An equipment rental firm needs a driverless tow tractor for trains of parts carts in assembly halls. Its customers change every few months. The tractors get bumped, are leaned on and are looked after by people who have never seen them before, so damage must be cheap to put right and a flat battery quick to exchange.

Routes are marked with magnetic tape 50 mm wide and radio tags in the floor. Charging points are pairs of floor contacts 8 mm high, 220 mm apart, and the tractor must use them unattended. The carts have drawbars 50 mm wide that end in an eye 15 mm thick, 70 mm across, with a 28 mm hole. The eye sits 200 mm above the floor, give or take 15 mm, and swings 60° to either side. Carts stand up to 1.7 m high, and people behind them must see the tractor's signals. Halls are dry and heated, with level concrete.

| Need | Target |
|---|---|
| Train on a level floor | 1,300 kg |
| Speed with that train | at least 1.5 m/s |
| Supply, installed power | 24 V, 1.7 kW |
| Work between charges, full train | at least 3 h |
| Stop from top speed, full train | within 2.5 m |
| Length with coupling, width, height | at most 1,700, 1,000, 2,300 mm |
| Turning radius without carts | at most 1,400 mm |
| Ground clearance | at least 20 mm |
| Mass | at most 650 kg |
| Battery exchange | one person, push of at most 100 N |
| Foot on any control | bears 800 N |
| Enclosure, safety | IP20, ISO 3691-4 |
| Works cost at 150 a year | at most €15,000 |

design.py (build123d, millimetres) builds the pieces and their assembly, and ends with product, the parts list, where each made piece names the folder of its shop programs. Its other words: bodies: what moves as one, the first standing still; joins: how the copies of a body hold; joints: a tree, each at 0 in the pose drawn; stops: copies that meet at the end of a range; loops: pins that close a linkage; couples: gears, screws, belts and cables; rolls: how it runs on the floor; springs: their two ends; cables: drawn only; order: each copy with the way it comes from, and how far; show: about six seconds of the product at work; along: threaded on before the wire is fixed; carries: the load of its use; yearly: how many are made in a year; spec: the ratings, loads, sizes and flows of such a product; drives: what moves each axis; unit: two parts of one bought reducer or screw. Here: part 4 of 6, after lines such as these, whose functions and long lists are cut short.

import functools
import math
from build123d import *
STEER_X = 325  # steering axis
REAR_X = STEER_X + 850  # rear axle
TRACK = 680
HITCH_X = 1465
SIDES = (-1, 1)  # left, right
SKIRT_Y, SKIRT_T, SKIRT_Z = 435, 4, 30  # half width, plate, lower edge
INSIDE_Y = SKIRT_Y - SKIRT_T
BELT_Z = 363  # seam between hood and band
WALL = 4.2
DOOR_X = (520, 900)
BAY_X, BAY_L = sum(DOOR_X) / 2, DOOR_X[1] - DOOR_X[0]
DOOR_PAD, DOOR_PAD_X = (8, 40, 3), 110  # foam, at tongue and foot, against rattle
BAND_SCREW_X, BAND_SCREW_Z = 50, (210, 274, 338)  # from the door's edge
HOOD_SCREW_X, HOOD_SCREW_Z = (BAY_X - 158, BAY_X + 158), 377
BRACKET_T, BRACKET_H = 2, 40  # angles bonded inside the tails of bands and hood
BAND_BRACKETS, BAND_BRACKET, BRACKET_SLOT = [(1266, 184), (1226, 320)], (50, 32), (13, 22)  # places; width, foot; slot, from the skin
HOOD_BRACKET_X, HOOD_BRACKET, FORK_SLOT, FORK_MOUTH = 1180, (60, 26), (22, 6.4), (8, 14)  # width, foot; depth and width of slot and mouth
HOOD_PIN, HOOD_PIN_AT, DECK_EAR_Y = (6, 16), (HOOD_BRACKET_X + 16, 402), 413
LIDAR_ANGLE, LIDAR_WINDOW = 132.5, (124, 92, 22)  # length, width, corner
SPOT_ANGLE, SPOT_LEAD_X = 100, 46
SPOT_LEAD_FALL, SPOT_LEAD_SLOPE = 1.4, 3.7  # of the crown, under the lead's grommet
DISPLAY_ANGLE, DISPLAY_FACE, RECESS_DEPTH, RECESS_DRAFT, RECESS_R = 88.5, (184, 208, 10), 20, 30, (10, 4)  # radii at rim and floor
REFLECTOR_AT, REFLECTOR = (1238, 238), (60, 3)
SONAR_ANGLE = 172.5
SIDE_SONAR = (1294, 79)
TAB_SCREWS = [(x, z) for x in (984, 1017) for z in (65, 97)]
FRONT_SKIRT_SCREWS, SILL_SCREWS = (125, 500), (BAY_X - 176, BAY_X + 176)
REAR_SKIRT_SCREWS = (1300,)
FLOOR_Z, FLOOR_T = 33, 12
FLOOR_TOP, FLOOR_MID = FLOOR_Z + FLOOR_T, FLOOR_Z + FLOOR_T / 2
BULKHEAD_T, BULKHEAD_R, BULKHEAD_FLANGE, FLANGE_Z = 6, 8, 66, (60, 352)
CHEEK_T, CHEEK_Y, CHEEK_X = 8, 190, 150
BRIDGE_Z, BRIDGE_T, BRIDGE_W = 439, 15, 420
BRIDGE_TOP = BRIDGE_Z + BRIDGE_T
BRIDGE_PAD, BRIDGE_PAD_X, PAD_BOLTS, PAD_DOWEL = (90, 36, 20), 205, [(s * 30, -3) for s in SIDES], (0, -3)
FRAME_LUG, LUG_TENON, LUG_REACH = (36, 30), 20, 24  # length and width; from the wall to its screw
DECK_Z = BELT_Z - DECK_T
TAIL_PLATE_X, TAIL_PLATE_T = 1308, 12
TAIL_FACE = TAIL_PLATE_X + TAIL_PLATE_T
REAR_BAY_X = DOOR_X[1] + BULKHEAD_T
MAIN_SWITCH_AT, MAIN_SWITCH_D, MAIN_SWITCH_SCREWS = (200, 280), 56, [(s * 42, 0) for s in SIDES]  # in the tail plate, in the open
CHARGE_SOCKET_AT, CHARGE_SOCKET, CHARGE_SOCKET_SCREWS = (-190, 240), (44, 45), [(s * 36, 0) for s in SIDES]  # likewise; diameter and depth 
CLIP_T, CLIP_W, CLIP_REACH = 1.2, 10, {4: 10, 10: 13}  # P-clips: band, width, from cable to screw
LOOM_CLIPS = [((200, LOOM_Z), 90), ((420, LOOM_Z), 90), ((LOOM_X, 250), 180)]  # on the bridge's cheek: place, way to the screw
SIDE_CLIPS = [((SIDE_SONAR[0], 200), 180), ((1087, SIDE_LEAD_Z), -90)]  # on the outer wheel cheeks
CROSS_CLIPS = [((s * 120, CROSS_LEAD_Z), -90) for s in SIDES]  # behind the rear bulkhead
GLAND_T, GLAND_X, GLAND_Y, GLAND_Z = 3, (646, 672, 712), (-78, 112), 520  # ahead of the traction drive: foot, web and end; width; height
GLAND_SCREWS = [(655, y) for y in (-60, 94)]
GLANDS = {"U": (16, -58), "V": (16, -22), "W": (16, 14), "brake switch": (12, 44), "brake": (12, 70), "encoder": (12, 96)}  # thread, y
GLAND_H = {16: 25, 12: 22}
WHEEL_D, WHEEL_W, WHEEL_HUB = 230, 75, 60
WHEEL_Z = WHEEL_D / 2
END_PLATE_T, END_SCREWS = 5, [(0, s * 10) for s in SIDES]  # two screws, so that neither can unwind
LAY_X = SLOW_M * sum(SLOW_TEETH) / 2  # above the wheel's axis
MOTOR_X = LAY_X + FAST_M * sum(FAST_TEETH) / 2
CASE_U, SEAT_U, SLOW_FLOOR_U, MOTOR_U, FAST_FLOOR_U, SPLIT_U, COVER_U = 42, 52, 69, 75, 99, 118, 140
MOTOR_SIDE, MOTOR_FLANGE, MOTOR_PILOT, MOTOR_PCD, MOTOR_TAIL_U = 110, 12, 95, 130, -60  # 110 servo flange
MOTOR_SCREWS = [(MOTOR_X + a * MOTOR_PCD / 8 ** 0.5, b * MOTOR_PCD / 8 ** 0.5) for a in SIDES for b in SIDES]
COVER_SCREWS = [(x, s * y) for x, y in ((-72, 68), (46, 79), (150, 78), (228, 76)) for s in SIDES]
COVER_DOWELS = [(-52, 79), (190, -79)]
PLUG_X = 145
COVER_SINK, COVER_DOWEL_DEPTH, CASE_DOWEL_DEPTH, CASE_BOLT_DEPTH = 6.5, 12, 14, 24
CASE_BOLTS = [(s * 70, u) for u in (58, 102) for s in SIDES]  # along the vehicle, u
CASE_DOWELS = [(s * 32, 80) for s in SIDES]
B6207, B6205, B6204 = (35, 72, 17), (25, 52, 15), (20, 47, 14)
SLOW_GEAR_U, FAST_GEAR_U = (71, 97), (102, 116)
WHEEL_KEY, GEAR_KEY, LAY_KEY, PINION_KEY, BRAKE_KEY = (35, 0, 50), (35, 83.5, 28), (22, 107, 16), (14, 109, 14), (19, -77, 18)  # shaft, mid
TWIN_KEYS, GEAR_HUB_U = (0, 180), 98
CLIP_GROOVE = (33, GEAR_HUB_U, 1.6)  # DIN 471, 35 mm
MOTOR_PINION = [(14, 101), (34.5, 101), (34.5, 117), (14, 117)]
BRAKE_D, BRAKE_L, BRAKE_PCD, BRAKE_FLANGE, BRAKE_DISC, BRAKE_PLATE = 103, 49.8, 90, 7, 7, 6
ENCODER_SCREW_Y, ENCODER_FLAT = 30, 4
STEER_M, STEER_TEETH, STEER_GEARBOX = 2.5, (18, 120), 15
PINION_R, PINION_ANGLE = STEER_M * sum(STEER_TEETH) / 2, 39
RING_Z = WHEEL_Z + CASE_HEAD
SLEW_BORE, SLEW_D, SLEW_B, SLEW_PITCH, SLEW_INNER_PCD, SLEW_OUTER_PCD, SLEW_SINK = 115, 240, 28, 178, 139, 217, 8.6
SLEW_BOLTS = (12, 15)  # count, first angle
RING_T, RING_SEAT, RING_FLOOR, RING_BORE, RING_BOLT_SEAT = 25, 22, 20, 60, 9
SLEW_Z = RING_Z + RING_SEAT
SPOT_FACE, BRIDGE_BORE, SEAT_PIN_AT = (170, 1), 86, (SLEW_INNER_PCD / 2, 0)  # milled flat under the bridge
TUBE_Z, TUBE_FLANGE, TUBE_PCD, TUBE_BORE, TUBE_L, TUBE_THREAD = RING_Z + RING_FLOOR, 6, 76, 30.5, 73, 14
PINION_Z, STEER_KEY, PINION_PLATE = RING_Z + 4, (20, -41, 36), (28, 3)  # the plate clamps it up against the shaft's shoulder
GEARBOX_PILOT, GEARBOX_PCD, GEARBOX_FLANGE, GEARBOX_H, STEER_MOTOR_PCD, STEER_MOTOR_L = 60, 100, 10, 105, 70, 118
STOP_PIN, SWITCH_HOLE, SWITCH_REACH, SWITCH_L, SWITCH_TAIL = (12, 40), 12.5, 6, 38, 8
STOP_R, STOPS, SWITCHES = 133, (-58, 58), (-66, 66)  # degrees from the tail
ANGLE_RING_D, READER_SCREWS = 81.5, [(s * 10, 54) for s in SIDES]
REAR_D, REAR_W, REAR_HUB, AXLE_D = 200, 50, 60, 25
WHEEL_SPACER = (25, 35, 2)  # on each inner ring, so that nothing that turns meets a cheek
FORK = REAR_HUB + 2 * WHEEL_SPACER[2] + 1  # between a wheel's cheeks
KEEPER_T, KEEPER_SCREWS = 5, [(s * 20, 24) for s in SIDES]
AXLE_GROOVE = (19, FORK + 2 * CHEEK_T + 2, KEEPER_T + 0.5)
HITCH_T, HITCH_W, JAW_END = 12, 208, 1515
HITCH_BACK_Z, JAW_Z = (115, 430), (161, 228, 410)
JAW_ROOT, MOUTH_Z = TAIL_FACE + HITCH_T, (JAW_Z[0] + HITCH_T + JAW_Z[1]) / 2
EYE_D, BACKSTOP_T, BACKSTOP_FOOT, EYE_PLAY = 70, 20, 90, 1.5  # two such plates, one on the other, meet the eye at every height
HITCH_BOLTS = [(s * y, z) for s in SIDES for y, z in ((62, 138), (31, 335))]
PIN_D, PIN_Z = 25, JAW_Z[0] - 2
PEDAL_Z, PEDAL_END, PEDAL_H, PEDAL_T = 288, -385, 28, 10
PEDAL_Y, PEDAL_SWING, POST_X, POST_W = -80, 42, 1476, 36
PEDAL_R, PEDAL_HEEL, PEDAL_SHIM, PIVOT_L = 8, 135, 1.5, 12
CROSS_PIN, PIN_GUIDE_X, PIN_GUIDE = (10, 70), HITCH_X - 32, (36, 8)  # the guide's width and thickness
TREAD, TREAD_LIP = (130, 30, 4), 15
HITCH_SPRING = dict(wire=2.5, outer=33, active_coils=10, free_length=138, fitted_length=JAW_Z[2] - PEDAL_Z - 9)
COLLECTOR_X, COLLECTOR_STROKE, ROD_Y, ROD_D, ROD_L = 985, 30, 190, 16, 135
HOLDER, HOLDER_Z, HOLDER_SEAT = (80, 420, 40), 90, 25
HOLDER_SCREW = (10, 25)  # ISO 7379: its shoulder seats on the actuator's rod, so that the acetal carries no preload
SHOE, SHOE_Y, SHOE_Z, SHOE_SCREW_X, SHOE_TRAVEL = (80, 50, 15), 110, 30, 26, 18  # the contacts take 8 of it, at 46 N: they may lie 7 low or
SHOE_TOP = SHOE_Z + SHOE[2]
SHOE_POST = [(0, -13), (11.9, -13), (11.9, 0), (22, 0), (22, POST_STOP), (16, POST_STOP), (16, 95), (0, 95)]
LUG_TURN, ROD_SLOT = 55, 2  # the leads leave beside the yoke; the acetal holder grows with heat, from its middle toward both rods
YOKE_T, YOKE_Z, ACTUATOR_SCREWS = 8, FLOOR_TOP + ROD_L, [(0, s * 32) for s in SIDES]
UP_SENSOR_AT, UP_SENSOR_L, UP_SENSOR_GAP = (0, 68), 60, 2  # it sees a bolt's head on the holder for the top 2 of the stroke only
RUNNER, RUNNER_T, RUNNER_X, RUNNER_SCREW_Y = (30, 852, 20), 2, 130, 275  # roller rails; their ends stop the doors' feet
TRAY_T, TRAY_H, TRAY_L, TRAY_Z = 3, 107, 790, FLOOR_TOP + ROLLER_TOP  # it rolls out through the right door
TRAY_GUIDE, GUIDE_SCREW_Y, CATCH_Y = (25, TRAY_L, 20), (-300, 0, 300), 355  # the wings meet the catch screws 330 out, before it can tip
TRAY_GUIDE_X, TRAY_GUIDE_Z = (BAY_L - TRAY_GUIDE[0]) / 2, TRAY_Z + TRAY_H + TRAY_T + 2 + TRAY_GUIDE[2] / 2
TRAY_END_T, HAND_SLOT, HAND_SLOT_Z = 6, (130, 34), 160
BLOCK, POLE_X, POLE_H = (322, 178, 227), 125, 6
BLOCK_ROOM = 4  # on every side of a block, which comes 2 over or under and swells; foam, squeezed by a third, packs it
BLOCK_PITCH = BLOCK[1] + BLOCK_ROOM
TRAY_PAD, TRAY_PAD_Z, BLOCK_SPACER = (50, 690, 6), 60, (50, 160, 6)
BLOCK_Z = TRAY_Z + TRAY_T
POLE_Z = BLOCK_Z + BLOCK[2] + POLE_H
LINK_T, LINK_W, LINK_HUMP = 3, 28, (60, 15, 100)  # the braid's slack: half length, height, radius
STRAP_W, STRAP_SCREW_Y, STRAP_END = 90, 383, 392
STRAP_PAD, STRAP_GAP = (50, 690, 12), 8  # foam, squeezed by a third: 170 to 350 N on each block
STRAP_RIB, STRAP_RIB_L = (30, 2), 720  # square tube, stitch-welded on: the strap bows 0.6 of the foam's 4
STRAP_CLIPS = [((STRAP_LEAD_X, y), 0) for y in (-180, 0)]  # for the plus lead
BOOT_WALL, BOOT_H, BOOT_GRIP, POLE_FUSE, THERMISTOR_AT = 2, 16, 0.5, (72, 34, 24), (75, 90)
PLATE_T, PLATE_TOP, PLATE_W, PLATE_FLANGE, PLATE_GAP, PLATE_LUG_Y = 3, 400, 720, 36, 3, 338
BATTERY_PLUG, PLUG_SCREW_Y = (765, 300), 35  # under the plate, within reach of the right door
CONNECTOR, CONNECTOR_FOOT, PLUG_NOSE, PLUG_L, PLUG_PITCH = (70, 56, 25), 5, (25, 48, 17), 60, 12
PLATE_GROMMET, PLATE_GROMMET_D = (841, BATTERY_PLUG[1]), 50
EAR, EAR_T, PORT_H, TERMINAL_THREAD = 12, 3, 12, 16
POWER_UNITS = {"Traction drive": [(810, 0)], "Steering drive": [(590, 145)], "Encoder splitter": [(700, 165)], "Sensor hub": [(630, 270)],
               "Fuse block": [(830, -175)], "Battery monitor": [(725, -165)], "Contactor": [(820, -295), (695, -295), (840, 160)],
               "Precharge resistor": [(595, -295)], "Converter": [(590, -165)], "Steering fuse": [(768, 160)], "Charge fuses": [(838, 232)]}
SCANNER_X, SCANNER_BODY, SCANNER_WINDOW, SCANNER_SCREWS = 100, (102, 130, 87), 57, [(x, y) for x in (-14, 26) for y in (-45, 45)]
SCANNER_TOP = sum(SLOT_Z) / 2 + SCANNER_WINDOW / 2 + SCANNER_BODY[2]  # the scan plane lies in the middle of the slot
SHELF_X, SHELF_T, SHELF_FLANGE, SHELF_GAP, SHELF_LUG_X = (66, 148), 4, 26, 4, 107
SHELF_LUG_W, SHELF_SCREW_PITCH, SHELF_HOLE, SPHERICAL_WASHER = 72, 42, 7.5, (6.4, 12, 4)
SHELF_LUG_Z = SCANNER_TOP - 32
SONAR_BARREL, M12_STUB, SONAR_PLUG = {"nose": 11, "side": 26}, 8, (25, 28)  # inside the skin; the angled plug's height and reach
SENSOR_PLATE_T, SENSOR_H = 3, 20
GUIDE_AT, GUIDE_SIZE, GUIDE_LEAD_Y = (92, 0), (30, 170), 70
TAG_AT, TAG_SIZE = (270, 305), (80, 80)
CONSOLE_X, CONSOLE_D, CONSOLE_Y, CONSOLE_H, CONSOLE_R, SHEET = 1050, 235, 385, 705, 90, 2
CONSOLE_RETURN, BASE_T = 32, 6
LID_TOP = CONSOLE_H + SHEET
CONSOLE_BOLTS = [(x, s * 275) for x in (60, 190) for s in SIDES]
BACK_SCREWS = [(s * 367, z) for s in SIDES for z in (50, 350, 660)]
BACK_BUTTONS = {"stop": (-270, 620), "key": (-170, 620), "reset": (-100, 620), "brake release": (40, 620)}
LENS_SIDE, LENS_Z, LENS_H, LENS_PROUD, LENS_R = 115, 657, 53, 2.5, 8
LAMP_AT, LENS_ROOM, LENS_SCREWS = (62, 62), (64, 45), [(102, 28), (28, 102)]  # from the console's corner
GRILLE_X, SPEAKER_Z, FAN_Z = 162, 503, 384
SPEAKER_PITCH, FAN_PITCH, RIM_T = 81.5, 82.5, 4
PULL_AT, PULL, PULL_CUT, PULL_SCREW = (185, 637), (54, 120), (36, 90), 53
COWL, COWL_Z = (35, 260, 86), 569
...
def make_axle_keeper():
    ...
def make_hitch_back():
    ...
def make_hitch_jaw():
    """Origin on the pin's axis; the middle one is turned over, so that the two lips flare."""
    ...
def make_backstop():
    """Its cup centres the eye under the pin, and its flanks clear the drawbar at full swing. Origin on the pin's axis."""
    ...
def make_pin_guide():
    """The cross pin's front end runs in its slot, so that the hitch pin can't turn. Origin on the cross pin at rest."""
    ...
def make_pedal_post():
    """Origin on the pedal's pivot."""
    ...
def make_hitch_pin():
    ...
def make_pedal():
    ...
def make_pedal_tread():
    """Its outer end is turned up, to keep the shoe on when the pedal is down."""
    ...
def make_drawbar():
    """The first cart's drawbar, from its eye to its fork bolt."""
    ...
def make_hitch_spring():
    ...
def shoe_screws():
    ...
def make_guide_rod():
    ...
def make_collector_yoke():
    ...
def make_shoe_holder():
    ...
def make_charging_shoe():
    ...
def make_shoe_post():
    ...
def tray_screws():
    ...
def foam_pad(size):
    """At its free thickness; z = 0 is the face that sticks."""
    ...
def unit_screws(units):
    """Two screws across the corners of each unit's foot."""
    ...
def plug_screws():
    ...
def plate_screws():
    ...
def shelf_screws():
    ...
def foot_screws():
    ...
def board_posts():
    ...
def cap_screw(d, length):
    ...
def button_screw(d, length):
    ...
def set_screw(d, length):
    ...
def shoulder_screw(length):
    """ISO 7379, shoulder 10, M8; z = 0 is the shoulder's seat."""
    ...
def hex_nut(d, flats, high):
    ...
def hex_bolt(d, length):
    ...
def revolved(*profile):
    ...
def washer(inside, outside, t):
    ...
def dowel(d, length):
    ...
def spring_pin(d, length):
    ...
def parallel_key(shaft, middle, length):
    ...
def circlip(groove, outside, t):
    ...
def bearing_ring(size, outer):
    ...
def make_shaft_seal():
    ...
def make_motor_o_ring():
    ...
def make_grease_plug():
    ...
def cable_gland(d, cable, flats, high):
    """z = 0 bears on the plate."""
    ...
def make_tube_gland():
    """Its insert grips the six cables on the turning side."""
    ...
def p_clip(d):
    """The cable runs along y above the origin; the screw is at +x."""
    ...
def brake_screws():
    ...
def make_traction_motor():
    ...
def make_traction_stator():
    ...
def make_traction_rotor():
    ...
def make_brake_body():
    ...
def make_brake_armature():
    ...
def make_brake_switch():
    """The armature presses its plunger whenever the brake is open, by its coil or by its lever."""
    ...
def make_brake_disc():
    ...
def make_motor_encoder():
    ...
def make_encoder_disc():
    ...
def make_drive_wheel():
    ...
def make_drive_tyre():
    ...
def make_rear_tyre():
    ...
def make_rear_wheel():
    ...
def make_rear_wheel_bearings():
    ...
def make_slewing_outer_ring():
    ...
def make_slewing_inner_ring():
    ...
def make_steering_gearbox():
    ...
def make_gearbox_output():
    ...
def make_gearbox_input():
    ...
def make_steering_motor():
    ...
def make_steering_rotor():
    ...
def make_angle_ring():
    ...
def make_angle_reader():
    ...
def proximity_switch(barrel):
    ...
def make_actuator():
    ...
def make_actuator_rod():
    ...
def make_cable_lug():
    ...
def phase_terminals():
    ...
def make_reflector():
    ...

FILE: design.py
def make_flush_pull():
    with BuildPart() as pull:
        with BuildSketch():
            RectangleRounded(*PULL, 4)
            with Locations(*[(0, s * PULL_SCREW) for s in SIDES]):
                Circle(CLEAR[4] / 2, mode=CUT)
        extrude(amount=3)
        with BuildSketch():
            RectangleRounded(*PULL_CUT, 4)
        extrude(amount=-20)
        with BuildSketch(Plane.XY.offset(3)):
            RectangleRounded(PULL_CUT[0] - 6, PULL_CUT[1] - 6, 3)
        extrude(amount=-21, mode=CUT)
    return pull.part


def make_pendant():
    """z = 0 is the shoulder that rests on the holster."""
    with BuildPart() as pendant:
        for wide, amount in ((HOLSTER[1] - 2, -70), (HOLSTER[1] + 14, 130)):
            with BuildSketch():
                RectangleRounded(HOLSTER[0] - 2, wide, 9)
            extrude(amount=amount)
        fillet(pendant.edges().group_by(Axis.Z)[-1], 6)
        with Locations(*[facing((1 - HOLSTER[0] / 2, y, z), -X) for y in (-14, 14) for z in (62, 96)]):
            Cylinder(9, 3, align=UP)
        with Locations(facing((1 - HOLSTER[0] / 2, 0, PENDANT_STOP_Z), -X)):
            add(washer(27, 40, 2))  # collar of the stop button
    return pendant.part


def make_pendant_button():
    return revolved((0, 0), (26, 0), (26, 7), (22, 10), (0, 10))


def make_pendant_socket():
    with BuildPart() as socket:
        revolve(half_section([(0, -14), (18, -14), (18, 0), (24, 0), (24, 14), (18, 14), (18, 36), (0, 36)]), Axis.Z)
        with Locations(facing((0, 0, 26), X)):
            Cylinder(7, 28, align=UP)
    return socket.part


# ================================================================ where each copy stands
def upright(y, x=0, z=0):
    """A plate drawn in (x, z) whose right face is at y."""
    return facing((x, y, z), -Y, X)


def across(x, y=0, z=0):
    """A plate drawn in (y, z) whose front face is at x."""
    return facing((x, y, z), X, Y)


def spread(frame, points, z=0, flipped=False):
    return [frame * Pos(x, y, z) * Rot(180 if flipped else 0, 0, 0) for x, y in points]


def on_skirt(points):
    return [facing((x, s * SKIRT_Y, z), s * Y) for s in SIDES for x, z in points]


def clipped(clips, point, normal, first):
    """Clips on an upright face: point(a, z) is a place on it, and a runs along first."""
    return [facing(point(a, z), normal, first * polar(1, way)[0] + Z * polar(1, way)[1]) for (a, z), way in clips]


HERE, MIDDLE = Location(), [(0, 0)]
BAND_SCREWS = band_screws(DOOR_X[0] - BAND_SCREW_X) + band_screws(DOOR_X[1] + BAND_SCREW_X)
UNIT = facing((STEER_X, 0, WHEEL_Z), -Y, Z)
LAY, MOTOR = UNIT * Pos(LAY_X, 0), UNIT * Pos(MOTOR_X, 0)
BRAKE = MOTOR * Pos(0, 0, MOTOR_TAIL_U) * Rot(180, 0, 0)
ENCODER = BRAKE * Pos(0, 0, BRAKE_L)
TURNTABLE, SWITCH_PLACES = Pos(STEER_X, 0), [polar(STOP_R, angle) for angle in SWITCHES]
GEARBOX = TURNTABLE * Pos(*polar(PINION_R, PINION_ANGLE), BRIDGE_TOP) * Rot(0, 0, PINION_ANGLE)
STEER_MOTOR = GEARBOX * Pos(0, 0, GEARBOX_H)
OUTPUT = GEARBOX * Rot(0, 0, 180 / STEER_TEETH[0])  # a gap faces the ring's tooth
PINION = OUTPUT * Pos(0, 0, PINION_Z - BRIDGE_TOP)
REAR_WHEELS = [facing((REAR_X, s * TRACK / 2, REAR_D / 2), s * Y, -s * X) for s in SIDES]
KEEPERS = [at * Pos(0, 0, FORK / 2 + CHEEK_T) for at in REAR_WHEELS]
POST = across(POST_X, PEDAL_Y, PEDAL_Z)
PEDAL_X = POST_X + HITCH_T + (PEDAL_SHIM + PIVOT_L - PEDAL_T) / 2
COLLECTOR = Pos(COLLECTOR_X, 0)
RODS, SHOES = [(0, s * ROD_Y) for s in SIDES], [(0, s * SHOE_Y) for s in SIDES]
SHOE_LUGS = [COLLECTOR * Pos(0, s * SHOE_Y, SHOE_TOP + SHOE_POST[-1][1]) * Rot(0, 0, -s * LUG_TURN) for s in SIDES]
BAY = Pos(BAY_X, 0)
POWER = Pos(0, 0, PLATE_TOP)
END_POLES = [(POLE_X, s * 1.5 * BLOCK_PITCH) for s in SIDES]
PLUS_POLE, MINUS_POLE = (BAY * Location((*pole, POLE_Z), (0, 0, turn)) for pole, turn in zip(END_POLES, (0, 90)))
LINKS = [(-POLE_X, -BLOCK_PITCH), (POLE_X, 0), (-POLE_X, BLOCK_PITCH)]
POLES = spread(BAY, END_POLES + [(x, y + s * BLOCK_PITCH / 2) for x, y in LINKS for s in SIDES], POLE_Z)
PHASE_LUGS = [POWER * Pos(*POWER_UNITS["Traction drive"][0]) * at for at in phase_terminals()]
CONTACTS = {"Pole": POLES, "Lug": SHOE_LUGS, "Phase": PHASE_LUGS}
STRAP_TOP = BLOCK_Z + BLOCK[2] + STRAP_GAP + TRAY_T
BATTERY_CLIPS = spread(BAY, [at for at, _ in STRAP_CLIPS], STRAP_TOP)
SOCKET_AXIS = POWER * Pos(*BATTERY_PLUG, -PLATE_T - CONNECTOR_FOOT - CONNECTOR[2] / 2)
MAIN_SWITCH, INLET = across(TAIL_FACE, *MAIN_SWITCH_AT), across(TAIL_FACE, *CHARGE_SOCKET_AT)
SCANNER = Pos(SCANNER_X, 0, SCANNER_TOP)
GUIDE, TAG = Pos(*GUIDE_AT, FLOOR_TOP), Pos(*TAG_AT, FLOOR_TOP)
CONSOLE = Pos(CONSOLE_X, 0, BELT_Z)
LID, BACK, RACK = CONSOLE * Pos(0, 0, LID_TOP), CONSOLE * across(CONSOLE_D + SHEET), CONSOLE * across(RACK_X)
CORNERS = [CONSOLE * Pos(0, -CONSOLE_Y, LENS_Z), CONSOLE * Pos(0, CONSOLE_Y, LENS_Z) * Rot(0, 0, -90)]
SPEAKERS, FANS = ([CONSOLE * facing((GRILLE_X, s * (CONSOLE_Y - SHEET), z), -s * Y, X) for s in SIDES] for z in (SPEAKER_Z, FAN_Z))
PULLS = [CONSOLE * facing((PULL_AT[0], s * CONSOLE_Y, PULL_AT[1]), s * Y, X) for s in SIDES]
STUDS = [at for units, pitch in ((SPEAKERS, SPEAKER_PITCH), (FANS, FAN_PITCH)) for unit in units for at in spread(unit, square(pitch))]
PULL_HOLES = [at for pull in PULLS for at in spread(pull, [(0, s * PULL_SCREW) for s in SIDES])]
MAST = LID * Pos(*MAST_AT)
TOWER = MAST * Pos(0, 0, MAST_H)
PENDANT = CONSOLE * Pos(-HOLSTER[0] / 2, PENDANT_Y, HOLSTER_Z)
SOCKET = CONSOLE * facing((0, *SOCKET_AT), -X, Y)
INTERFACE = RACK * Pos(*BOARD_AT, BOARD_LIFT)
SPOT, LIDAR, DISPLAY, SONAR = (on_crown(angle) for angle in (SPOT_ANGLE, LIDAR_ANGLE, DISPLAY_ANGLE, SONAR_ANGLE))
LAMP = SPOT * facing((SPOT_PIVOT[0], 0, SPOT_PIVOT[1] + PAD_T), -X, Z) * Rot(0, SPOT_AIM, 0)
SIDE_SONARS = on_skirt([SIDE_SONAR])
SONAR_PLUGS = [SONAR * Location((0, 0, -SONAR_BARREL["nose"]), (0, 0, 90)),
               *[facing((at * Pos(0, 0, -SONAR_BARREL["side"])).position, s * Y, Z) for at, s in zip(SIDE_SONARS, SIDES)]]
HOOD_BOX = DISPLAY * Location((0, 0, -DISPLAY_SINK - DISPLAY_H - SHEET), (180, 0, 0))
BUTTONS = [LID * Pos(*STOP_AT), *spread(BACK, BACK_BUTTONS.values())]
LAMPS = [at * Pos(*LAMP_AT) for at in CORNERS]
GLANDS_OF = {size: [at for name, at in gland_places().items() if GLANDS[name][0] == size] for size in (16, 12)}
LOOM_FACE, SIDE_FACE = CHEEK_Y + CHEEK_T, (TRACK + FORK) / 2 + CHEEK_T
PLATE_LUGS = [facing((BAY_X + a * BAY_L / 2, b * PLATE_LUG_Y, PLATE_TOP - PLATE_T - CHEEK_T), Z, -a * X) for a in SIDES for b in SIDES]
BAND_LUGS = [facing((x, s * SIDE_FACE, z - CHEEK_T), Z, s * Y) for s in SIDES for x, z in BAND_BRACKETS]
DOORS = [on_flank(BAY_X, HOOD_SCREW_Z, s, WALL) for s in SIDES]
CLIPS = {10: clipped(LOOM_CLIPS, lambda x, z: (x, LOOM_FACE, z), Y, X),
         4: [at for s in SIDES for at in clipped(SIDE_CLIPS, lambda x, z: (x, s * SIDE_FACE, z), s * Y, X)] + clipped(CROSS_CLIPS, lambda y, z: (REAR_BAY_X, y, z),
                 X, Y)}

places = {
    "Floor plate": [Pos(0, 0, FLOOR_Z)],
    "Bulkhead": [Pos(DOOR_X[0], 0) * Rot(0, 0, 180), Pos(DOOR_X[1], 0)],
    "Bridge cheek": [upright(-CHEEK_Y), upright(CHEEK_Y + CHEEK_T)],
    "Bridge pad": pad_places(),
    "Frame lug": PLATE_LUGS + BAND_LUGS,
    "Shelf lug": [facing((SHELF_LUG_X, s * CHEEK_Y, SHELF_LUG_Z), Z, -s * Y) for s in SIDES],
    "Bridge": [TURNTABLE * Pos(0, 0, BRIDGE_Z)],
    "Bridge dowel": spread(TURNTABLE, on_pads([PAD_DOWEL], 2), BRIDGE_Z - 12),
    "Bridge bolt": spread(TURNTABLE, on_pads(PAD_BOLTS), BRIDGE_TOP),
    "Lintel": DOORS,
    "Wheel cheek": [upright(y + CHEEK_T / 2, REAR_X, REAR_D / 2) for y in fork_cheeks()],
    "Tail plate": [across(TAIL_PLATE_X)],
    "Deck": [Pos(0, 0, DECK_Z)],
    "Skirt tab": [upright(CHEEK_T - INSIDE_Y), upright(INSIDE_Y)],

    "Hood": [HERE], "Nose band": [HERE], "Left rear band": [HERE], "Right rear band": [HERE],
    "Front skirt": [HERE], "Left rear skirt": [HERE], "Right rear skirt": [HERE],
    "Battery door": DOORS,
    "Door pad": [door * at for door in DOORS for at in door_pads()],
    "Band bracket": [behind_flank(x, z, s) for s in SIDES for x, z in BAND_BRACKETS],
    "Bracket washer": [at * Pos(LUG_REACH, 0, CHEEK_T + BRACKET_T) for at in BAND_LUGS],
    "Bracket screw": [at * Pos(LUG_REACH, 0, CHEEK_T + BRACKET_T + WASHER_T) for at in BAND_LUGS],
    "Hood bracket": [behind_flank(HOOD_BRACKET_X, BELT_Z, s) for s in SIDES],
    "Hood pin": [Pos(HOOD_PIN_AT[0], s * HOOD_PIN_AT[1], DECK_Z) for s in SIDES],
    "Sill": [upright(-INSIDE_Y), upright(SKIRT_Y)],
    "Cover washer": hood_screws() + BAND_SCREWS,
    "Hood screw": [at * Pos(0, 0, WASHER_T) for at in hood_screws()],
    "Band screw": [at * Pos(0, 0, WASHER_T) for at in BAND_SCREWS],
    "Skirt screw": on_skirt([(x, FLOOR_MID) for x in FRONT_SKIRT_SCREWS + SILL_SCREWS + REAR_SKIRT_SCREWS]),
    "Tab screw": on_skirt(TAB_SCREWS),
    "Reflector": [on_flank(*REFLECTOR_AT, -1, -BOND)],

    **{name: [UNIT] for name in ("Gear case", "Gear cover", "Wheel shaft", "Wheel gear", "Drive wheel", "Drive tyre", "Wheel key")},
    **{name: [LAY] for name in ("Layshaft", "Lay gear")},
    **{name: [at * turn for turn in turned(TWIN_KEYS)] for name, at in (("Wheel gear key", UNIT), ("Lay gear key", LAY))},
    **{name: [MOTOR] for name in ("Traction motor", "Traction stator", "Traction rotor", "Motor pinion", "Pinion key", "Brake key")},
    **{name: [BRAKE] for name in ("Brake body", "Brake armature", "Brake switch", "Brake disc")},
    **{name: [ENCODER] for name in ("Motor encoder", "Encoder disc")},
    **{f"Wheel bearing {ring} ring": spread(UNIT, MIDDLE, SEAT_U) for ring in ("outer", "inner")},
    **{f"Tail bearing {ring} ring": spread(UNIT, MIDDLE, SPLIT_U) for ring in ("outer", "inner")},
    **{f"Layshaft bearing {ring} ring": [LAY * Pos(0, 0, u) for u in (SLOW_FLOOR_U - B6204[2], SPLIT_U)] for ring in ("outer", "inner")},
    "Shaft seal": spread(UNIT, MIDDLE, CASE_U + 1),
    "Wheel gear circlip": spread(UNIT, MIDDLE, CLIP_GROOVE[1]),
    "Layshaft shim": spread(LAY, MIDDLE, FAST_GEAR_U[1]),
    "Pinion circlip": spread(MOTOR, MIDDLE, MOTOR_PINION[-1][1]),
    "Motor O-ring": spread(MOTOR, MIDDLE, MOTOR_U + 4.35),
    "Wheel end plate": spread(UNIT, MIDDLE, -WHEEL_HUB / 2, True),
    "Wheel screw": spread(UNIT, END_SCREWS, -WHEEL_HUB / 2 - END_PLATE_T, True),
    "Cover dowel": spread(UNIT, COVER_DOWELS, SPLIT_U - COVER_DOWEL_DEPTH),
    "Cover screw": spread(UNIT, COVER_SCREWS, COVER_U - COVER_SINK),
    "Plug seal": spread(UNIT, [(PLUG_X, 0)], COVER_U),
    "Grease plug": spread(UNIT, [(PLUG_X, 0)], COVER_U + 1),
    "Motor screw": spread(UNIT, MOTOR_SCREWS, MOTOR_U - MOTOR_FLANGE, True),
    "Brake screw": spread(BRAKE, brake_screws(), BRAKE_L),
    "Encoder screw": spread(ENCODER, [(0, s * ENCODER_SCREW_Y) for s in SIDES], 3),

    "Steering ring": spread(TURNTABLE, MIDDLE, RING_Z),
    "Case dowel": spread(TURNTABLE, [(x, -u) for x, u in CASE_DOWELS], RING_Z - CASE_DOWEL_DEPTH),
    "Case screw": spread(TURNTABLE, [(x, -u) for x, u in CASE_BOLTS], RING_Z + RING_BOLT_SEAT),
    "Cable tube": spread(TURNTABLE, MIDDLE, TUBE_Z),
    "Tube screw": spread(TURNTABLE, bolt_circle(TUBE_PCD, 4), TUBE_Z + TUBE_FLANGE),
    "Tube gland": spread(TURNTABLE, MIDDLE, TUBE_Z + TUBE_L),
    **{f"Slewing {ring} ring": spread(TURNTABLE, MIDDLE, SLEW_Z) for ring in ("outer", "inner")},
    "Slewing outer screw": spread(TURNTABLE, bolt_circle(SLEW_OUTER_PCD, *SLEW_BOLTS), SLEW_Z + SLEW_B - SLEW_SINK),
    "Slewing inner screw": spread(TURNTABLE, bolt_circle(SLEW_INNER_PCD, *SLEW_BOLTS), BRIDGE_TOP - SLEW_SINK),
    "Bearing seat": spread(TURNTABLE, MIDDLE, SLEW_Z + SLEW_B),
    "Seat pin": spread(TURNTABLE, [SEAT_PIN_AT], SLEW_Z + SLEW_B),
    "Ring stop pin": spread(TURNTABLE, [(-STOP_R, 0)], BRIDGE_Z - SWITCH_REACH - 2 - STOP_PIN[1]),
    "Bridge stop pin": spread(TURNTABLE, [polar(STOP_R, angle) for angle in STOPS], BRIDGE_TOP - STOP_PIN[1]),
    "Limit switch": spread(TURNTABLE, SWITCH_PLACES, BRIDGE_Z - SWITCH_REACH),
    "Limit switch nut": spread(TURNTABLE, SWITCH_PLACES, BRIDGE_TOP) + spread(TURNTABLE, SWITCH_PLACES, BRIDGE_Z, True),
    **{name: spread(TURNTABLE, MIDDLE, BRIDGE_TOP) for name in ("Angle ring", "Angle reader")},
    "Angle ring screw": [TURNTABLE * facing((-28, 0, BRIDGE_TOP + 14), -X)],
    "Reader screw": spread(TURNTABLE, READER_SCREWS, BRIDGE_TOP + 7),
    "Steering gearbox": [GEARBOX], "Gearbox input": [GEARBOX], "Gearbox output": [OUTPUT], "Steering key": [OUTPUT],
    "Steering pinion": [PINION],
    "Pinion end plate": spread(PINION, MIDDLE, 0, True),
    "Pinion screw": spread(PINION, MIDDLE, -PINION_PLATE[1], True),
    "Gearbox screw": spread(GEARBOX, bolt_circle(GEARBOX_PCD, 4, 45), GEARBOX_FLANGE),
    "Steering motor": [STEER_MOTOR], "Steering rotor": [STEER_MOTOR],
    "Steering motor screw": spread(STEER_MOTOR, bolt_circle(STEER_MOTOR_PCD, 4, 45), 7),
    "Gland plate": [HERE],
    "Gland plate screw": spread(POWER, GLAND_SCREWS, GLAND_T),
    "Power gland": GLANDS_OF[16], "Signal gland": GLANDS_OF[12],
    **{f"{name} gland nut": [at * Pos(0, 0, -GLAND_T) * Rot(180, 0, 0) for at in GLANDS_OF[size]] for name, size in (("Power", 16), ("Signal", 12))},
    "Loom clip": CLIPS[10], "Lead clip": CLIPS[4],
    "Clip screw": [at * Pos(CLIP_REACH[d], 0, 2 * CLIP_T) for d, clips in CLIPS.items() for at in clips],

    **{name: REAR_WHEELS for name in ("Rear wheel", "Rear tyre", "Rear wheel bearings")},
    "Wheel spacer": [at * Rot(turn, 0, 0) * Pos(0, 0, REAR_HUB / 2) for at in REAR_WHEELS for turn in (0, 180)],
    "Rear axle": [at * Pos(0, 0, -AXLE_GROOVE[1]) for at in KEEPERS],
    "Axle keeper": KEEPERS,
    "Keeper screw": [at for keeper in KEEPERS for at in spread(keeper, KEEPER_SCREWS, KEEPER_T)],

    "Hitch back": [across(TAIL_FACE)],
    "Hitch jaw": [Pos(HITCH_X, 0, JAW_Z[0]), Location((HITCH_X, 0, JAW_Z[1] + HITCH_T), (180, 0, 0)), Pos(HITCH_X, 0, JAW_Z[2])],
    "Backstop": [Pos(HITCH_X, 0, MOUTH_Z - down) for down in (BACKSTOP_T, 0)],
    "Pin guide": [across(PIN_GUIDE_X, 0, PEDAL_Z)],
    "Hitch bolt": spread(across(TAIL_FACE), HITCH_BOLTS, HITCH_T),
    "Pedal post": [POST],
    **{name: spread(POST, MIDDLE, HITCH_T) for name in ("Pedal shim", "Pedal pivot")},
    "Pedal": [across(PEDAL_X, PEDAL_Y, PEDAL_Z)],
    "Pedal tread": [Pos(PEDAL_X + PEDAL_T / 2, PEDAL_END + PEDAL_R + TREAD[0] / 2, PEDAL_Z + PEDAL_H / 2)],
    "Hitch pin": [Pos(HITCH_X, 0, PIN_Z)],
    "Cross pin": [across(PIN_GUIDE_X - 2, 0, PEDAL_Z)],
    "Hitch washer": [Pos(HITCH_X, 0, PEDAL_Z + 5)],
    "Hitch spring": [Pos(HITCH_X, 0, JAW_Z[2] - HITCH_SPRING["fitted_length"])],
    "Drawbar": [Pos(HITCH_X, 0, JAW_Z[0] + HITCH_T)],

    "Guide rod": spread(COLLECTOR, RODS, FLOOR_TOP),
    "Rod foot screw": spread(COLLECTOR, RODS, FLOOR_Z, True),
    "Collector yoke": spread(COLLECTOR, MIDDLE, YOKE_Z),
    "Yoke screw": spread(COLLECTOR, RODS, YOKE_Z + YOKE_T),
    **{name: spread(COLLECTOR, MIDDLE, YOKE_Z + YOKE_T) for name in ("Actuator", "Actuator rod")},
    "Actuator screw": spread(COLLECTOR, ACTUATOR_SCREWS, YOKE_Z + YOKE_T + 6),
    "Shoe holder": spread(COLLECTOR, MIDDLE, HOLDER_Z),
    "Holder screw": spread(COLLECTOR, MIDDLE, HOLDER_Z + HOLDER[2], True),
    "Target bolt": spread(COLLECTOR, [UP_SENSOR_AT], HOLDER_Z + HOLDER[2]),
    "Collector sensor": spread(COLLECTOR, [UP_SENSOR_AT], HOLDER_Z + HOLDER[2] + HEX_HEAD[8][1] + UP_SENSOR_GAP),
    "Collector sensor nut": spread(COLLECTOR, [UP_SENSOR_AT], YOKE_Z + YOKE_T) + spread(COLLECTOR, [UP_SENSOR_AT], YOKE_Z, True),
    "Charging shoe": spread(COLLECTOR, SHOES, SHOE_Z),
    "Shoe post": spread(COLLECTOR, SHOES, SHOE_TOP),
    "Shoe lug": SHOE_LUGS,
    "Lug screw": [at * Pos(0, 0, CONTACT_STACK) for at in SHOE_LUGS],
    **{name: spread(COLLECTOR, shoe_screws(), SHOE_TOP) for name in ("Shoe spring", "Shoe screw")},

    "Battery runner": spread(BAY, [(s * RUNNER_X, 0) for s in SIDES], FLOOR_TOP),
    "Runner screw": spread(HERE, floor_taps()[6], FLOOR_TOP + RUNNER_T),
    "Tray guide": [BAY * Pos(x, 0, z) for x, z in tray_screws()],
    "Guide screw": [facing((BAY_X + s * (BAY_L / 2 + BULKHEAD_T), y, TRAY_GUIDE_Z), s * X) for s in SIDES for y in GUIDE_SCREW_Y],
    "Catch screw": [BAY * Pos(x, CATCH_Y, z + TRAY_GUIDE[2] / 2) for x, z in tray_screws()],
    "Battery tray": spread(BAY, MIDDLE, TRAY_Z),
    "Tray end": [upright(TRAY_L / 2 + TRAY_END_T, BAY_X)],
    "Tray screw": [facing((BAY_X + x, TRAY_L / 2 + TRAY_END_T, z), Y) for x, z in tray_screws()],
    "Battery": [BAY * Pos(0, (k - 1.5) * BLOCK_PITCH, BLOCK_Z) * Rot(0, 0, 180 * k) for k in range(4)],
    "Battery strap": spread(BAY, MIDDLE, BLOCK_Z),
    "Strap rib": spread(BAY, MIDDLE, STRAP_TOP + STRAP_RIB[0] / 2),
    "Strap pad": spread(BAY, MIDDLE, STRAP_TOP - TRAY_T, True),
    "Tray pad": [BAY * facing((s * (BLOCK[0] / 2 + BLOCK_ROOM), 0, BLOCK_Z + TRAY_PAD_Z), -s * X, Z) for s in SIDES],
    "Block spacer": [BAY * facing((0, k * BLOCK_PITCH - s * BLOCK_ROOM / 2, BLOCK_Z + BLOCK[2] / 2), s * Y, X) for k, s in zip(range(-2, 3), (1, 1, 1, 1, -1))],
    "Tray nut": spread(BAY, [(0, s * STRAP_SCREW_Y) for s in SIDES], TRAY_Z, True),
    "Strap screw": spread(BAY, [(0, s * STRAP_SCREW_Y) for s in SIDES], BLOCK_Z + TRAY_T),
    **{name: spread(BAY, LINKS, POLE_Z) for name in ("Battery link", "Link cover")},
    "Cable lug": [MINUS_POLE], "Lug boot": [MINUS_POLE], "Pole fuse": [PLUS_POLE],
    "Pole screw": [at * Pos(0, 0, CONTACT_STACK) for at in POLES],
    **{f"{name} washer": [at * Pos(0, 0, LINK_T) for at in seats] for name, seats in CONTACTS.items()},
    **{f"{name} spring washer": [at * Pos(0, 0, LINK_T + CONTACT_WASHER[2]) for at in seats] for name, seats in CONTACTS.items()},
    "Battery thermistor": spread(BAY, [THERMISTOR_AT], BLOCK_Z + BLOCK[2]),
    "Battery clip": BATTERY_CLIPS,
    "Battery clip screw": [at * Pos(CLIP_REACH[10], 0, 2 * CLIP_T) for at in BATTERY_CLIPS],
    "Power plate": [POWER],
    "Plate screw": spread(POWER, plate_screws()),
    "Power plate nut": spread(POWER, unit_screws(POWER_UNITS) + GLAND_SCREWS, -PLATE_T, True) + spread(POWER, plug_screws()),
    "Plate grommet": spread(POWER, [PLATE_GROMMET]),
    **{name: spread(POWER, points) for name, points in POWER_UNITS.items()},
    "Phase lug": PHASE_LUGS,
    "Phase screw": [at * Pos(0, 0, CONTACT_STACK) for at in PHASE_LUGS],
    "Battery socket": [SOCKET_AXIS], "Battery plug": [SOCKET_AXIS],
    "Power unit screw": spread(POWER, unit_screws(POWER_UNITS), EAR_T),
    "Battery socket screw": spread(POWER, plug_screws(), -PLATE_T - CONNECTOR_FOOT, True),
    "Main switch": [MAIN_SWITCH],
    "Main switch screw": spread(MAIN_SWITCH, MAIN_SWITCH_SCREWS, RIM_T),
    "Charge socket": [INLET],
    "Charge socket screw": spread(INLET, CHARGE_SOCKET_SCREWS, RIM_T),

    "Scanner shelf": [SCANNER], "Scanner": [SCANNER],
    "Scanner screw": spread(SCANNER, SCANNER_SCREWS, SHELF_T),
    "Shelf screw": spread(SCANNER, shelf_screws(), SHELF_LUG_Z - SCANNER_TOP, True),
    **{name: spread(SCANNER, shelf_screws(), -off, True) + spread(SCANNER, shelf_screws(), SHELF_T + off)
       for name, off in (("Shelf washer", 0), ("Shelf nut", SPHERICAL_WASHER[2]))},
    "Guide plate": [GUIDE], "Guide sensor": [GUIDE], "Tag plate": [TAG], "Tag reader": [TAG],
    "Sensor screw": spread(GUIDE, sensor_screws(GUIDE_SIZE), SENSOR_PLATE_T) + spread(TAG, sensor_screws(TAG_SIZE), SENSOR_PLATE_T),
    "Sensor plate screw": spread(HERE, floor_taps()[5], FLOOR_TOP + SENSOR_PLATE_T),
    "Nose sonar": [SONAR],
    "Nose sonar nut": spread(SONAR, MIDDLE, -WALL - 0.04, True),
    "Side sonar": SIDE_SONARS,
    "Side sonar nut": [at * Pos(0, 0, -SKIRT_T) * Rot(180, 0, 0) for at in SIDE_SONARS],
    "Sonar plug": SONAR_PLUGS,

    **{name: [CONSOLE] for name in ("Console shell", "Console base", "Control rack")},
    "Console lid": spread(LID, MIDDLE, -SHEET),
    "Console back": spread(BACK, MIDDLE, -SHEET),
    "Console cowl": spread(CONSOLE, MIDDLE, COWL_Z),

    "Pendant holster": spread(CONSOLE, [(0, PENDANT_Y)], HOLSTER_Z),
    "Mast step": spread(CONSOLE, MIDDLE, STEP_Z),
    "Console washer": spread(CONSOLE, CONSOLE_BOLTS, BASE_T),
    "Console bolt": spread(CONSOLE, CONSOLE_BOLTS, BASE_T + WASHER_T),
    "Back screw": spread(BACK, BACK_SCREWS),
    "Lamp shelf": [at * Pos(0, 0, -SHEET) for at in CORNERS],
    "Corner lens": CORNERS,
    "Lens screw": [at for corner in CORNERS for at in spread(corner, LENS_SCREWS, -SHEET, True)],
    "Corner lamp": LAMPS,
    "Stop button": BUTTONS[:2], "Key switch": BUTTONS[2:3], "Reset button": BUTTONS[3:4], "Release button": BUTTONS[4:],
    "Button nut": [at * Pos(0, 0, -SHEET) * Rot(180, 0, 0) for at in BUTTONS + LAMPS],
    "Operator panel": spread(LID, [PANEL_AT]),
    "Panel screw": spread(LID, PANEL_SCREWS, RIM_T),
    "Aerial": spread(LID, [AERIAL_AT]),
    "Aerial nut": spread(LID, [AERIAL_AT], -SHEET, True),
    "Mast foot": [MAST],
    "Foot screw": spread(MAST, foot_screws(), -SHEET, True),
    "Mast": spread(MAST, MIDDLE, -MAST_SINK),
    "Mast set screw": [MAST * facing((MAST_D / 2 + 10, 0, z), X) for z in FOOT_SET_Z],
    "Tower lamp": [TOWER],
    "Tower set screw": [TOWER * facing((MAST_D / 2 + 8, 0, -14), X)],
    "Speaker": SPEAKERS, "Fan": FANS, "Flush pull": PULLS,
    "Clinch stud": [at * Pos(0, 0, -SHEET) for at in STUDS],
    "Stud nut": [at * Pos(0, 0, RIM_T) for at in STUDS],
    "Pull screw": [at * Pos(0, 0, 3) for at in PULL_HOLES],
    "Clinch nut": [at * Pos(0, 0, -SHEET) * Rot(180, 0, 0) for at in PULL_HOLES + spread(BACK, BACK_SCREWS, -SHEET) + spread(LID, PANEL_SCREWS)],
    "Grommet": spread(CONSOLE * across(SHEET), GROMMETS),
    "Rack nut": spread(RACK, unit_screws(RACK_UNITS), -RACK_T, True),
    **{name: spread(RACK, points) for name, points in RACK_UNITS.items()},
    "Rack unit screw": spread(RACK, unit_screws(RACK_UNITS), EAR_T),
    "Board post": spread(RACK, board_posts()),
    "Interface board": [INTERFACE],
    "Board screw": spread(INTERFACE, BOARD_HOLES, BOARD[2]),
    "Pendant": [PENDANT],
    "Pendant button": [PENDANT * facing((1 - HOLSTER[0] / 2, 0, PENDANT_STOP_Z), -X)],
    "Pendant socket": [SOCKET],
    "Socket nut": spread(SOCKET, MIDDLE, -SHEET, True),

    "Spot bracket": spread(SPOT, MIDDLE, PAD_T),
    "Spot pad": [SPOT, SPOT * Pos(0, 0, -WALL - PAD_T)],
    "Spot bolt": spread(SPOT, MIDDLE, PAD_T + SPOT_T),
    "Spot washer": spread(SPOT, MIDDLE, -WALL - PAD_T, True),
    "Spot nut": spread(SPOT, MIDDLE, -WALL - PAD_T - 2, True),
    "Spot grommet": [SPOT * Pos(SPOT_LEAD_X, 0, -SPOT_LEAD_FALL) * Rot(0, SPOT_LEAD_SLOPE, 0)],
    "Spot lamp": [LAMP],
    "Spot lens": spread(LAMP, MIDDLE, 0.6 * SPOT_L - 5),
    "Spot pivot screw": [LAMP * facing((0, s * (SPOT_D / 2 + 2 + SPOT_T), 0), s * Y) for s in SIDES],
    "Lidar cup": [LIDAR],
    **{name: spread(LIDAR, MIDDLE, -CUP_DEPTH) for name in ("Lidar", "Lidar optics")},
    "Lidar screw": spread(LIDAR, LIDAR_SCREWS, -CUP_DEPTH - CUP_WALL, True),
    "Display strap": [DISPLAY],
    **{name: spread(DISPLAY, MIDDLE, -DISPLAY_SINK) for name in ("Display", "Display glass")},
    "Display gasket": spread(DISPLAY, MIDDLE, -RECESS_DEPTH),
    "Hood box": [HOOD_BOX],
    "Display screw": spread(HOOD_BOX, unit_screws({"Hood box": MIDDLE}), EAR_T),
}

if __name__ == "__main__":
    assembly = Compound(children=[
        *[at * make_floor_plate() for at in places["Floor plate"]],  # Floor plate
        *[at * make_bulkhead() for at in places["Bulkhead"]],  # Bulkhead
        *[at * make_bridge_cheek() for at in places["Bridge cheek"]],  # Bridge cheek
        *[at * make_bridge_pad() for at in places["Bridge pad"]],  # Bridge pad
        *[at * make_frame_lug() for at in places["Frame lug"]],  # Frame lug
        *[at * make_shelf_lug() for at in places["Shelf lug"]],  # Shelf lug
        *[at * make_bridge() for at in places["Bridge"]],  # Bridge
        *[at * dowel(8, 24) for at in places["Bridge dowel"]],  # Bridge dowel
        *[at * cap_screw(10, 35) for at in places["Bridge bolt"]],  # Bridge bolt
        *[at * make_lintel() for at in places["Lintel"]],  # Lintel
        *[at * make_wheel_cheek() for at in places["Wheel cheek"]],  # Wheel cheek
        *[at * make_tail_plate() for at in places["Tail plate"]],  # Tail plate
        *[at * make_deck() for at in places["Deck"]],  # Deck
        *[at * make_skirt_tab() for at in places["Skirt tab"]],  # Skirt tab
        *[at * make_hood() for at in places["Hood"]],  # Hood
        *[at * make_nose_band() for at in places["Nose band"]],  # Nose band
        *[at * make_left_rear_band() for at in places["Left rear band"]],  # Left rear band
        *[at * make_right_rear_band() for at in places["Right rear band"]],  # Right rear band
        *[at * make_front_skirt() for at in places["Front skirt"]],  # Front skirt
        *[at * make_left_rear_skirt() for at in places["Left rear skirt"]],  # Left rear skirt
        *[at * make_right_rear_skirt() for at in places["Right rear skirt"]],  # Right rear skirt
        *[at * make_battery_door() for at in places["Battery door"]],  # Battery door
        *[at * foam_pad(DOOR_PAD) for at in places["Door pad"]],  # Door pad
        *[at * make_band_bracket() for at in places["Band bracket"]],  # Band bracket
        *[at * washer(6.4, 12, WASHER_T) for at in places["Bracket washer"]],  # Bracket washer
        *[at * hex_bolt(6, 12) for at in places["Bracket screw"]],  # Bracket screw
        *[at * make_hood_bracket() for at in places["Hood bracket"]],  # Hood bracket
        *[at * spring_pin(*HOOD_PIN) for at in places["Hood pin"]],  # Hood pin
        *[at * make_sill() for at in places["Sill"]],  # Sill
        *[at * washer(6.4, 12, WASHER_T) for at in places["Cover washer"]],  # Cover washer
        *[at * button_screw(6, 16) for at in places["Hood screw"]],  # Hood screw
        *[at * button_screw(6, 12) for at in places["Band screw"]],  # Band screw
        *[at * button_screw(6, 16) for at in places["Skirt screw"]],  # Skirt screw
        *[at * button_screw(6, 12) for at in places["Tab screw"]],  # Tab screw
        *[at * make_reflector() for at in places["Reflector"]],  # Reflector
        *[at * make_gear_case() for at in places["Gear case"]],  # Gear case
        *[at * make_gear_cover() for at in places["Gear cover"]],  # Gear cover
        *[at * make_wheel_shaft() for at in places["Wheel shaft"]],  # Wheel shaft
        *[at * make_wheel_gear() for at in places["Wheel gear"]],  # Wheel gear
        *[at * make_drive_wheel() for at in places["Drive wheel"]],  # Drive wheel
        *[at * make_drive_tyre() for at in places["Drive tyre"]],  # Drive tyre
        *[at * parallel_key(*WHEEL_KEY) for at in places["Wheel key"]],  # Wheel key
        *[at * parallel_key(*GEAR_KEY) for at in places["Wheel gear key"]],  # Wheel gear key
        *[at * make_layshaft() for at in places["Layshaft"]],  # Layshaft
        *[at * make_lay_gear() for at in places["Lay gear"]],  # Lay gear
        *[at * parallel_key(*LAY_KEY) for at in places["Lay gear key"]],  # Lay gear key
        *[at * make_traction_motor() for at in places["Traction motor"]],  # Traction motor
        *[at * make_traction_stator() for at in places["Traction stator"]],  # Traction stator
        *[at * make_traction_rotor() for at in places["Traction rotor"]],  # Traction rotor
        *[at * make_motor_pinion() for at in places["Motor pinion"]],  # Motor pinion
        *[at * parallel_key(*PINION_KEY) for at in places["Pinion key"]],  # Pinion key
        *[at * parallel_key(*BRAKE_KEY) for at in places["Brake key"]],  # Brake key
        *[at * make_brake_body() for at in places["Brake body"]],  # Brake body
        *[at * make_brake_armature() for at in places["Brake armature"]],  # Brake armature
        *[at * make_brake_switch() for at in places["Brake switch"]],  # Brake switch
        *[at * make_brake_disc() for at in places["Brake disc"]],  # Brake disc
        *[at * make_motor_encoder() for at in places["Motor encoder"]],  # Motor encoder
        *[at * make_encoder_disc() for at in places["Encoder disc"]],  # Encoder disc
        *[at * bearing_ring(B6207, True) for at in places["Wheel bearing outer ring"]],  # Wheel bearing outer ring
        *[at * bearing_ring(B6207, False) for at in places["Wheel bearing inner ring"]],  # Wheel bearing inner ring
        *[at * bearing_ring(B6205, True) for at in places["Tail bearing outer ring"]],  # Tail bearing outer ring
        *[at * bearing_ring(B6205, False) for at in places["Tail bearing inner ring"]],  # Tail bearing inner ring
        *[at * bearing_ring(B6204, True) for at in places["Layshaft bearing outer ring"]],  # Layshaft bearing outer ring
        *[at * bearing_ring(B6204, False) for at in places["Layshaft bearing inner ring"]],  # Layshaft bearing inner ring
        *[at * make_shaft_seal() for at in places["Shaft seal"]],  # Shaft seal
        *[at * circlip(33, 41, 1.5) for at in places["Wheel gear circlip"]],  # Wheel gear circlip
        *[at * washer(20.1, 28, 2) for at in places["Layshaft shim"]],  # Layshaft shim
        *[at * circlip(13.4, 18, 1) for at in places["Pinion circlip"]],  # Pinion circlip
        *[at * make_motor_o_ring() for at in places["Motor O-ring"]],  # Motor O-ring
        *[at * make_wheel_end_plate() for at in places["Wheel end plate"]],  # Wheel end plate
        *[at * cap_screw(8, 20) for at in places["Wheel screw"]],  # Wheel screw
        *[at * dowel(6, 24) for at in places["Cover dowel"]],  # Cover dowel
        *[at * cap_screw(6, 30) for at in places["Cover screw"]],  # Cover screw
        *[at * washer(10.2, 14, 1) for at in places["Plug seal"]],  # Plug seal
        *[at * make_grease_plug() for at in places["Grease plug"]],  # Grease plug
        *[at * cap_screw(8, 25) for at in places["Motor screw"]],  # Motor screw
        *[at * cap_screw(5, 60) for at in places["Brake screw"]],  # Brake screw
        *[at * cap_screw(4, 10) for at in places["Encoder screw"]],  # Encoder screw
        *[at * make_steering_ring() for at in places["Steering ring"]],  # Steering ring
        *[at * dowel(8, 24) for at in places["Case dowel"]],  # Case dowel
        *[at * cap_screw(10, 30) for at in places["Case screw"]],  # Case screw
        *[at * make_cable_tube() for at in places["Cable tube"]],  # Cable tube
        *[at * cap_screw(5, 16) for at in places["Tube screw"]],  # Tube screw
        *[at * make_tube_gland() for at in places["Tube gland"]],  # Tube gland
        *[at * make_slewing_outer_ring() for at in places["Slewing outer ring"]],  # Slewing outer ring
        *[at * make_slewing_inner_ring() for at in places["Slewing inner ring"]],  # Slewing inner ring
        *[at * cap_screw(8, 35) for at in places["Slewing outer screw"]],  # Slewing outer screw
        *[at * cap_screw(8, 30) for at in places["Slewing inner screw"]],  # Slewing inner screw
        *[at * make_bearing_seat() for at in places["Bearing seat"]],  # Bearing seat
        *[at * dowel(4, 10) for at in places["Seat pin"]],  # Seat pin
        *[at * spring_pin(*STOP_PIN) for at in places["Ring stop pin"]],  # Ring stop pin
        *[at * spring_pin(*STOP_PIN) for at in places["Bridge stop pin"]],  # Bridge stop pin
        *[at * proximity_switch(SWITCH_L) for at in places["Limit switch"]],  # Limit switch
        *[at * hex_nut(12, 17, 4) for at in places["Limit switch nut"]],  # Limit switch nut
        *[at * make_angle_ring() for at in places["Angle ring"]],  # Angle ring
        *[at * make_angle_reader() for at in places["Angle reader"]],  # Angle reader
        *[at * set_screw(4, 8) for at in places["Angle ring screw"]],  # Angle ring screw
        *[at * cap_screw(3, 12) for at in places["Reader screw"]],  # Reader screw
        *[at * make_steering_gearbox() for at in places["Steering gearbox"]],  # Steering gearbox
        *[at * make_gearbox_input() for at in places["Gearbox input"]],  # Gearbox input
        *[at * make_gearbox_output() for at in places["Gearbox output"]],  # Gearbox output
        *[at * parallel_key(*STEER_KEY) for at in places["Steering key"]],  # Steering key
        *[at * make_steering_pinion() for at in places["Steering pinion"]],  # Steering pinion
        *[at * make_pinion_end_plate() for at in places["Pinion end plate"]],  # Pinion end plate
        *[at * button_screw(6, 16) for at in places["Pinion screw"]],  # Pinion screw
        *[at * cap_screw(6, 25) for at in places["Gearbox screw"]],  # Gearbox screw
        *[at * make_steering_motor() for at in places["Steering motor"]],  # Steering motor
        *[at * make_steering_rotor() for at in places["Steering rotor"]],  # Steering rotor
        *[at * cap_screw(5, 16) for at in places["Steering motor screw"]],  # Steering motor screw
        *[at * make_gland_plate() for at in places["Gland plate"]],  # Gland plate
        *[at * cap_screw(5, 10) for at in places["Gland plate screw"]],  # Gland plate screw
        *[at * cable_gland(16, 8.1, 19, GLAND_H[16]) for at in places["Power gland"]],  # Power gland
        *[at * cable_gland(12, 5.1, 15, GLAND_H[12]) for at in places["Signal gland"]],  # Signal gland
        *[at * hex_nut(16, 22, 5) for at in places["Power gland nut"]],  # Power gland nut
        *[at * hex_nut(12, 17, 5) for at in places["Signal gland nut"]],  # Signal gland nut
        *[at * p_clip(10) for at in places["Loom clip"]],  # Loom clip
        *[at * p_clip(4) for at in places["Lead clip"]],  # Lead clip
        *[at * button_screw(4, 8) for at in places["Clip screw"]],  # Clip screw
        *[at * make_rear_wheel() for at in places["Rear wheel"]],  # Rear wheel
        *[at * make_rear_tyre() for at in places["Rear tyre"]],  # Rear tyre
        *[at * make_rear_wheel_bearings() for at in places["Rear wheel bearings"]],  # Rear wheel bearings
        *[at * washer(*WHEEL_SPACER) for at in places["Wheel spacer"]],  # Wheel spacer
        *[at * make_rear_axle() for at in places["Rear axle"]],  # Rear axle
        *[at * make_axle_keeper() for at in places["Axle keeper"]],  # Axle keeper
        *[at * cap_screw(6, 12) for at in places["Keeper screw"]],  # Keeper screw
        *[at * make_hitch_back() for at in places["Hitch back"]],  # Hitch back
        *[at * make_hitch_jaw() for at in places["Hitch jaw"]],  # Hitch jaw
        *[at * make_backstop() for at in places["Backstop"]],  # Backstop
        *[at * make_pin_guide() for at in places["Pin guide"]],  # Pin guide
        *[at * cap_screw(12, 25) for at in places["Hitch bolt"]],  # Hitch bolt
        *[at * make_pedal_post() for at in places["Pedal post"]],  # Pedal post
        *[at * washer(10.1, 16, PEDAL_SHIM) for at in places["Pedal shim"]],  # Pedal shim
        *[at * shoulder_screw(PIVOT_L) for at in places["Pedal pivot"]],  # Pedal pivot
        *[at * make_pedal() for at in places["Pedal"]],  # Pedal
        *[at * make_pedal_tread() for at in places["Pedal tread"]],  # Pedal tread
        *[at * make_hitch_pin() for at in places["Hitch pin"]],  # Hitch pin
        *[at * spring_pin(*CROSS_PIN) for at in places["Cross pin"]],  # Cross pin
        *[at * washer(25, 44, 4) for at in places["Hitch washer"]],  # Hitch washer
        *[at * make_hitch_spring() for at in places["Hitch spring"]],  # Hitch spring
        *[at * make_drawbar() for at in places["Drawbar"]],  # Drawbar
        *[at * make_guide_rod() for at in places["Guide rod"]],  # Guide rod
        *[at * button_screw(8, 25) for at in places["Rod foot screw"]],  # Rod foot screw
        *[at * make_collector_yoke() for at in places["Collector yoke"]],  # Collector yoke
        *[at * cap_screw(8, 20) for at in places["Yoke screw"]],  # Yoke screw
        *[at * make_actuator() for at in places["Actuator"]],  # Actuator
        *[at * make_actuator_rod() for at in places["Actuator rod"]],  # Actuator rod
        *[at * cap_screw(6, 14) for at in places["Actuator screw"]],  # Actuator screw
        *[at * make_shoe_holder() for at in places["Shoe holder"]],  # Shoe holder
        *[at * shoulder_screw(HOLDER_SCREW[1]) for at in places["Holder screw"]],  # Holder screw
        *[at * hex_bolt(8, 12) for at in places["Target bolt"]],  # Target bolt
        *[at * proximity_switch(UP_SENSOR_L) for at in places["Collector sensor"]],  # Collector sensor
        *[at * hex_nut(12, 17, 4) for at in places["Collector sensor nut"]],  # Collector sensor nut
        *[at * make_charging_shoe() for at in places["Charging shoe"]],  # Charging shoe
        *[at * make_shoe_post() for at in places["Shoe post"]],  # Shoe post
        *[at * make_cable_lug() for at in places["Shoe lug"]],  # Shoe lug
        *[at * washer(*CONTACT_WASHER) for at in places["Lug washer"]],  # Lug washer
        *[at * washer(*CONICAL_WASHER) for at in places["Lug spring washer"]],  # Lug spring washer
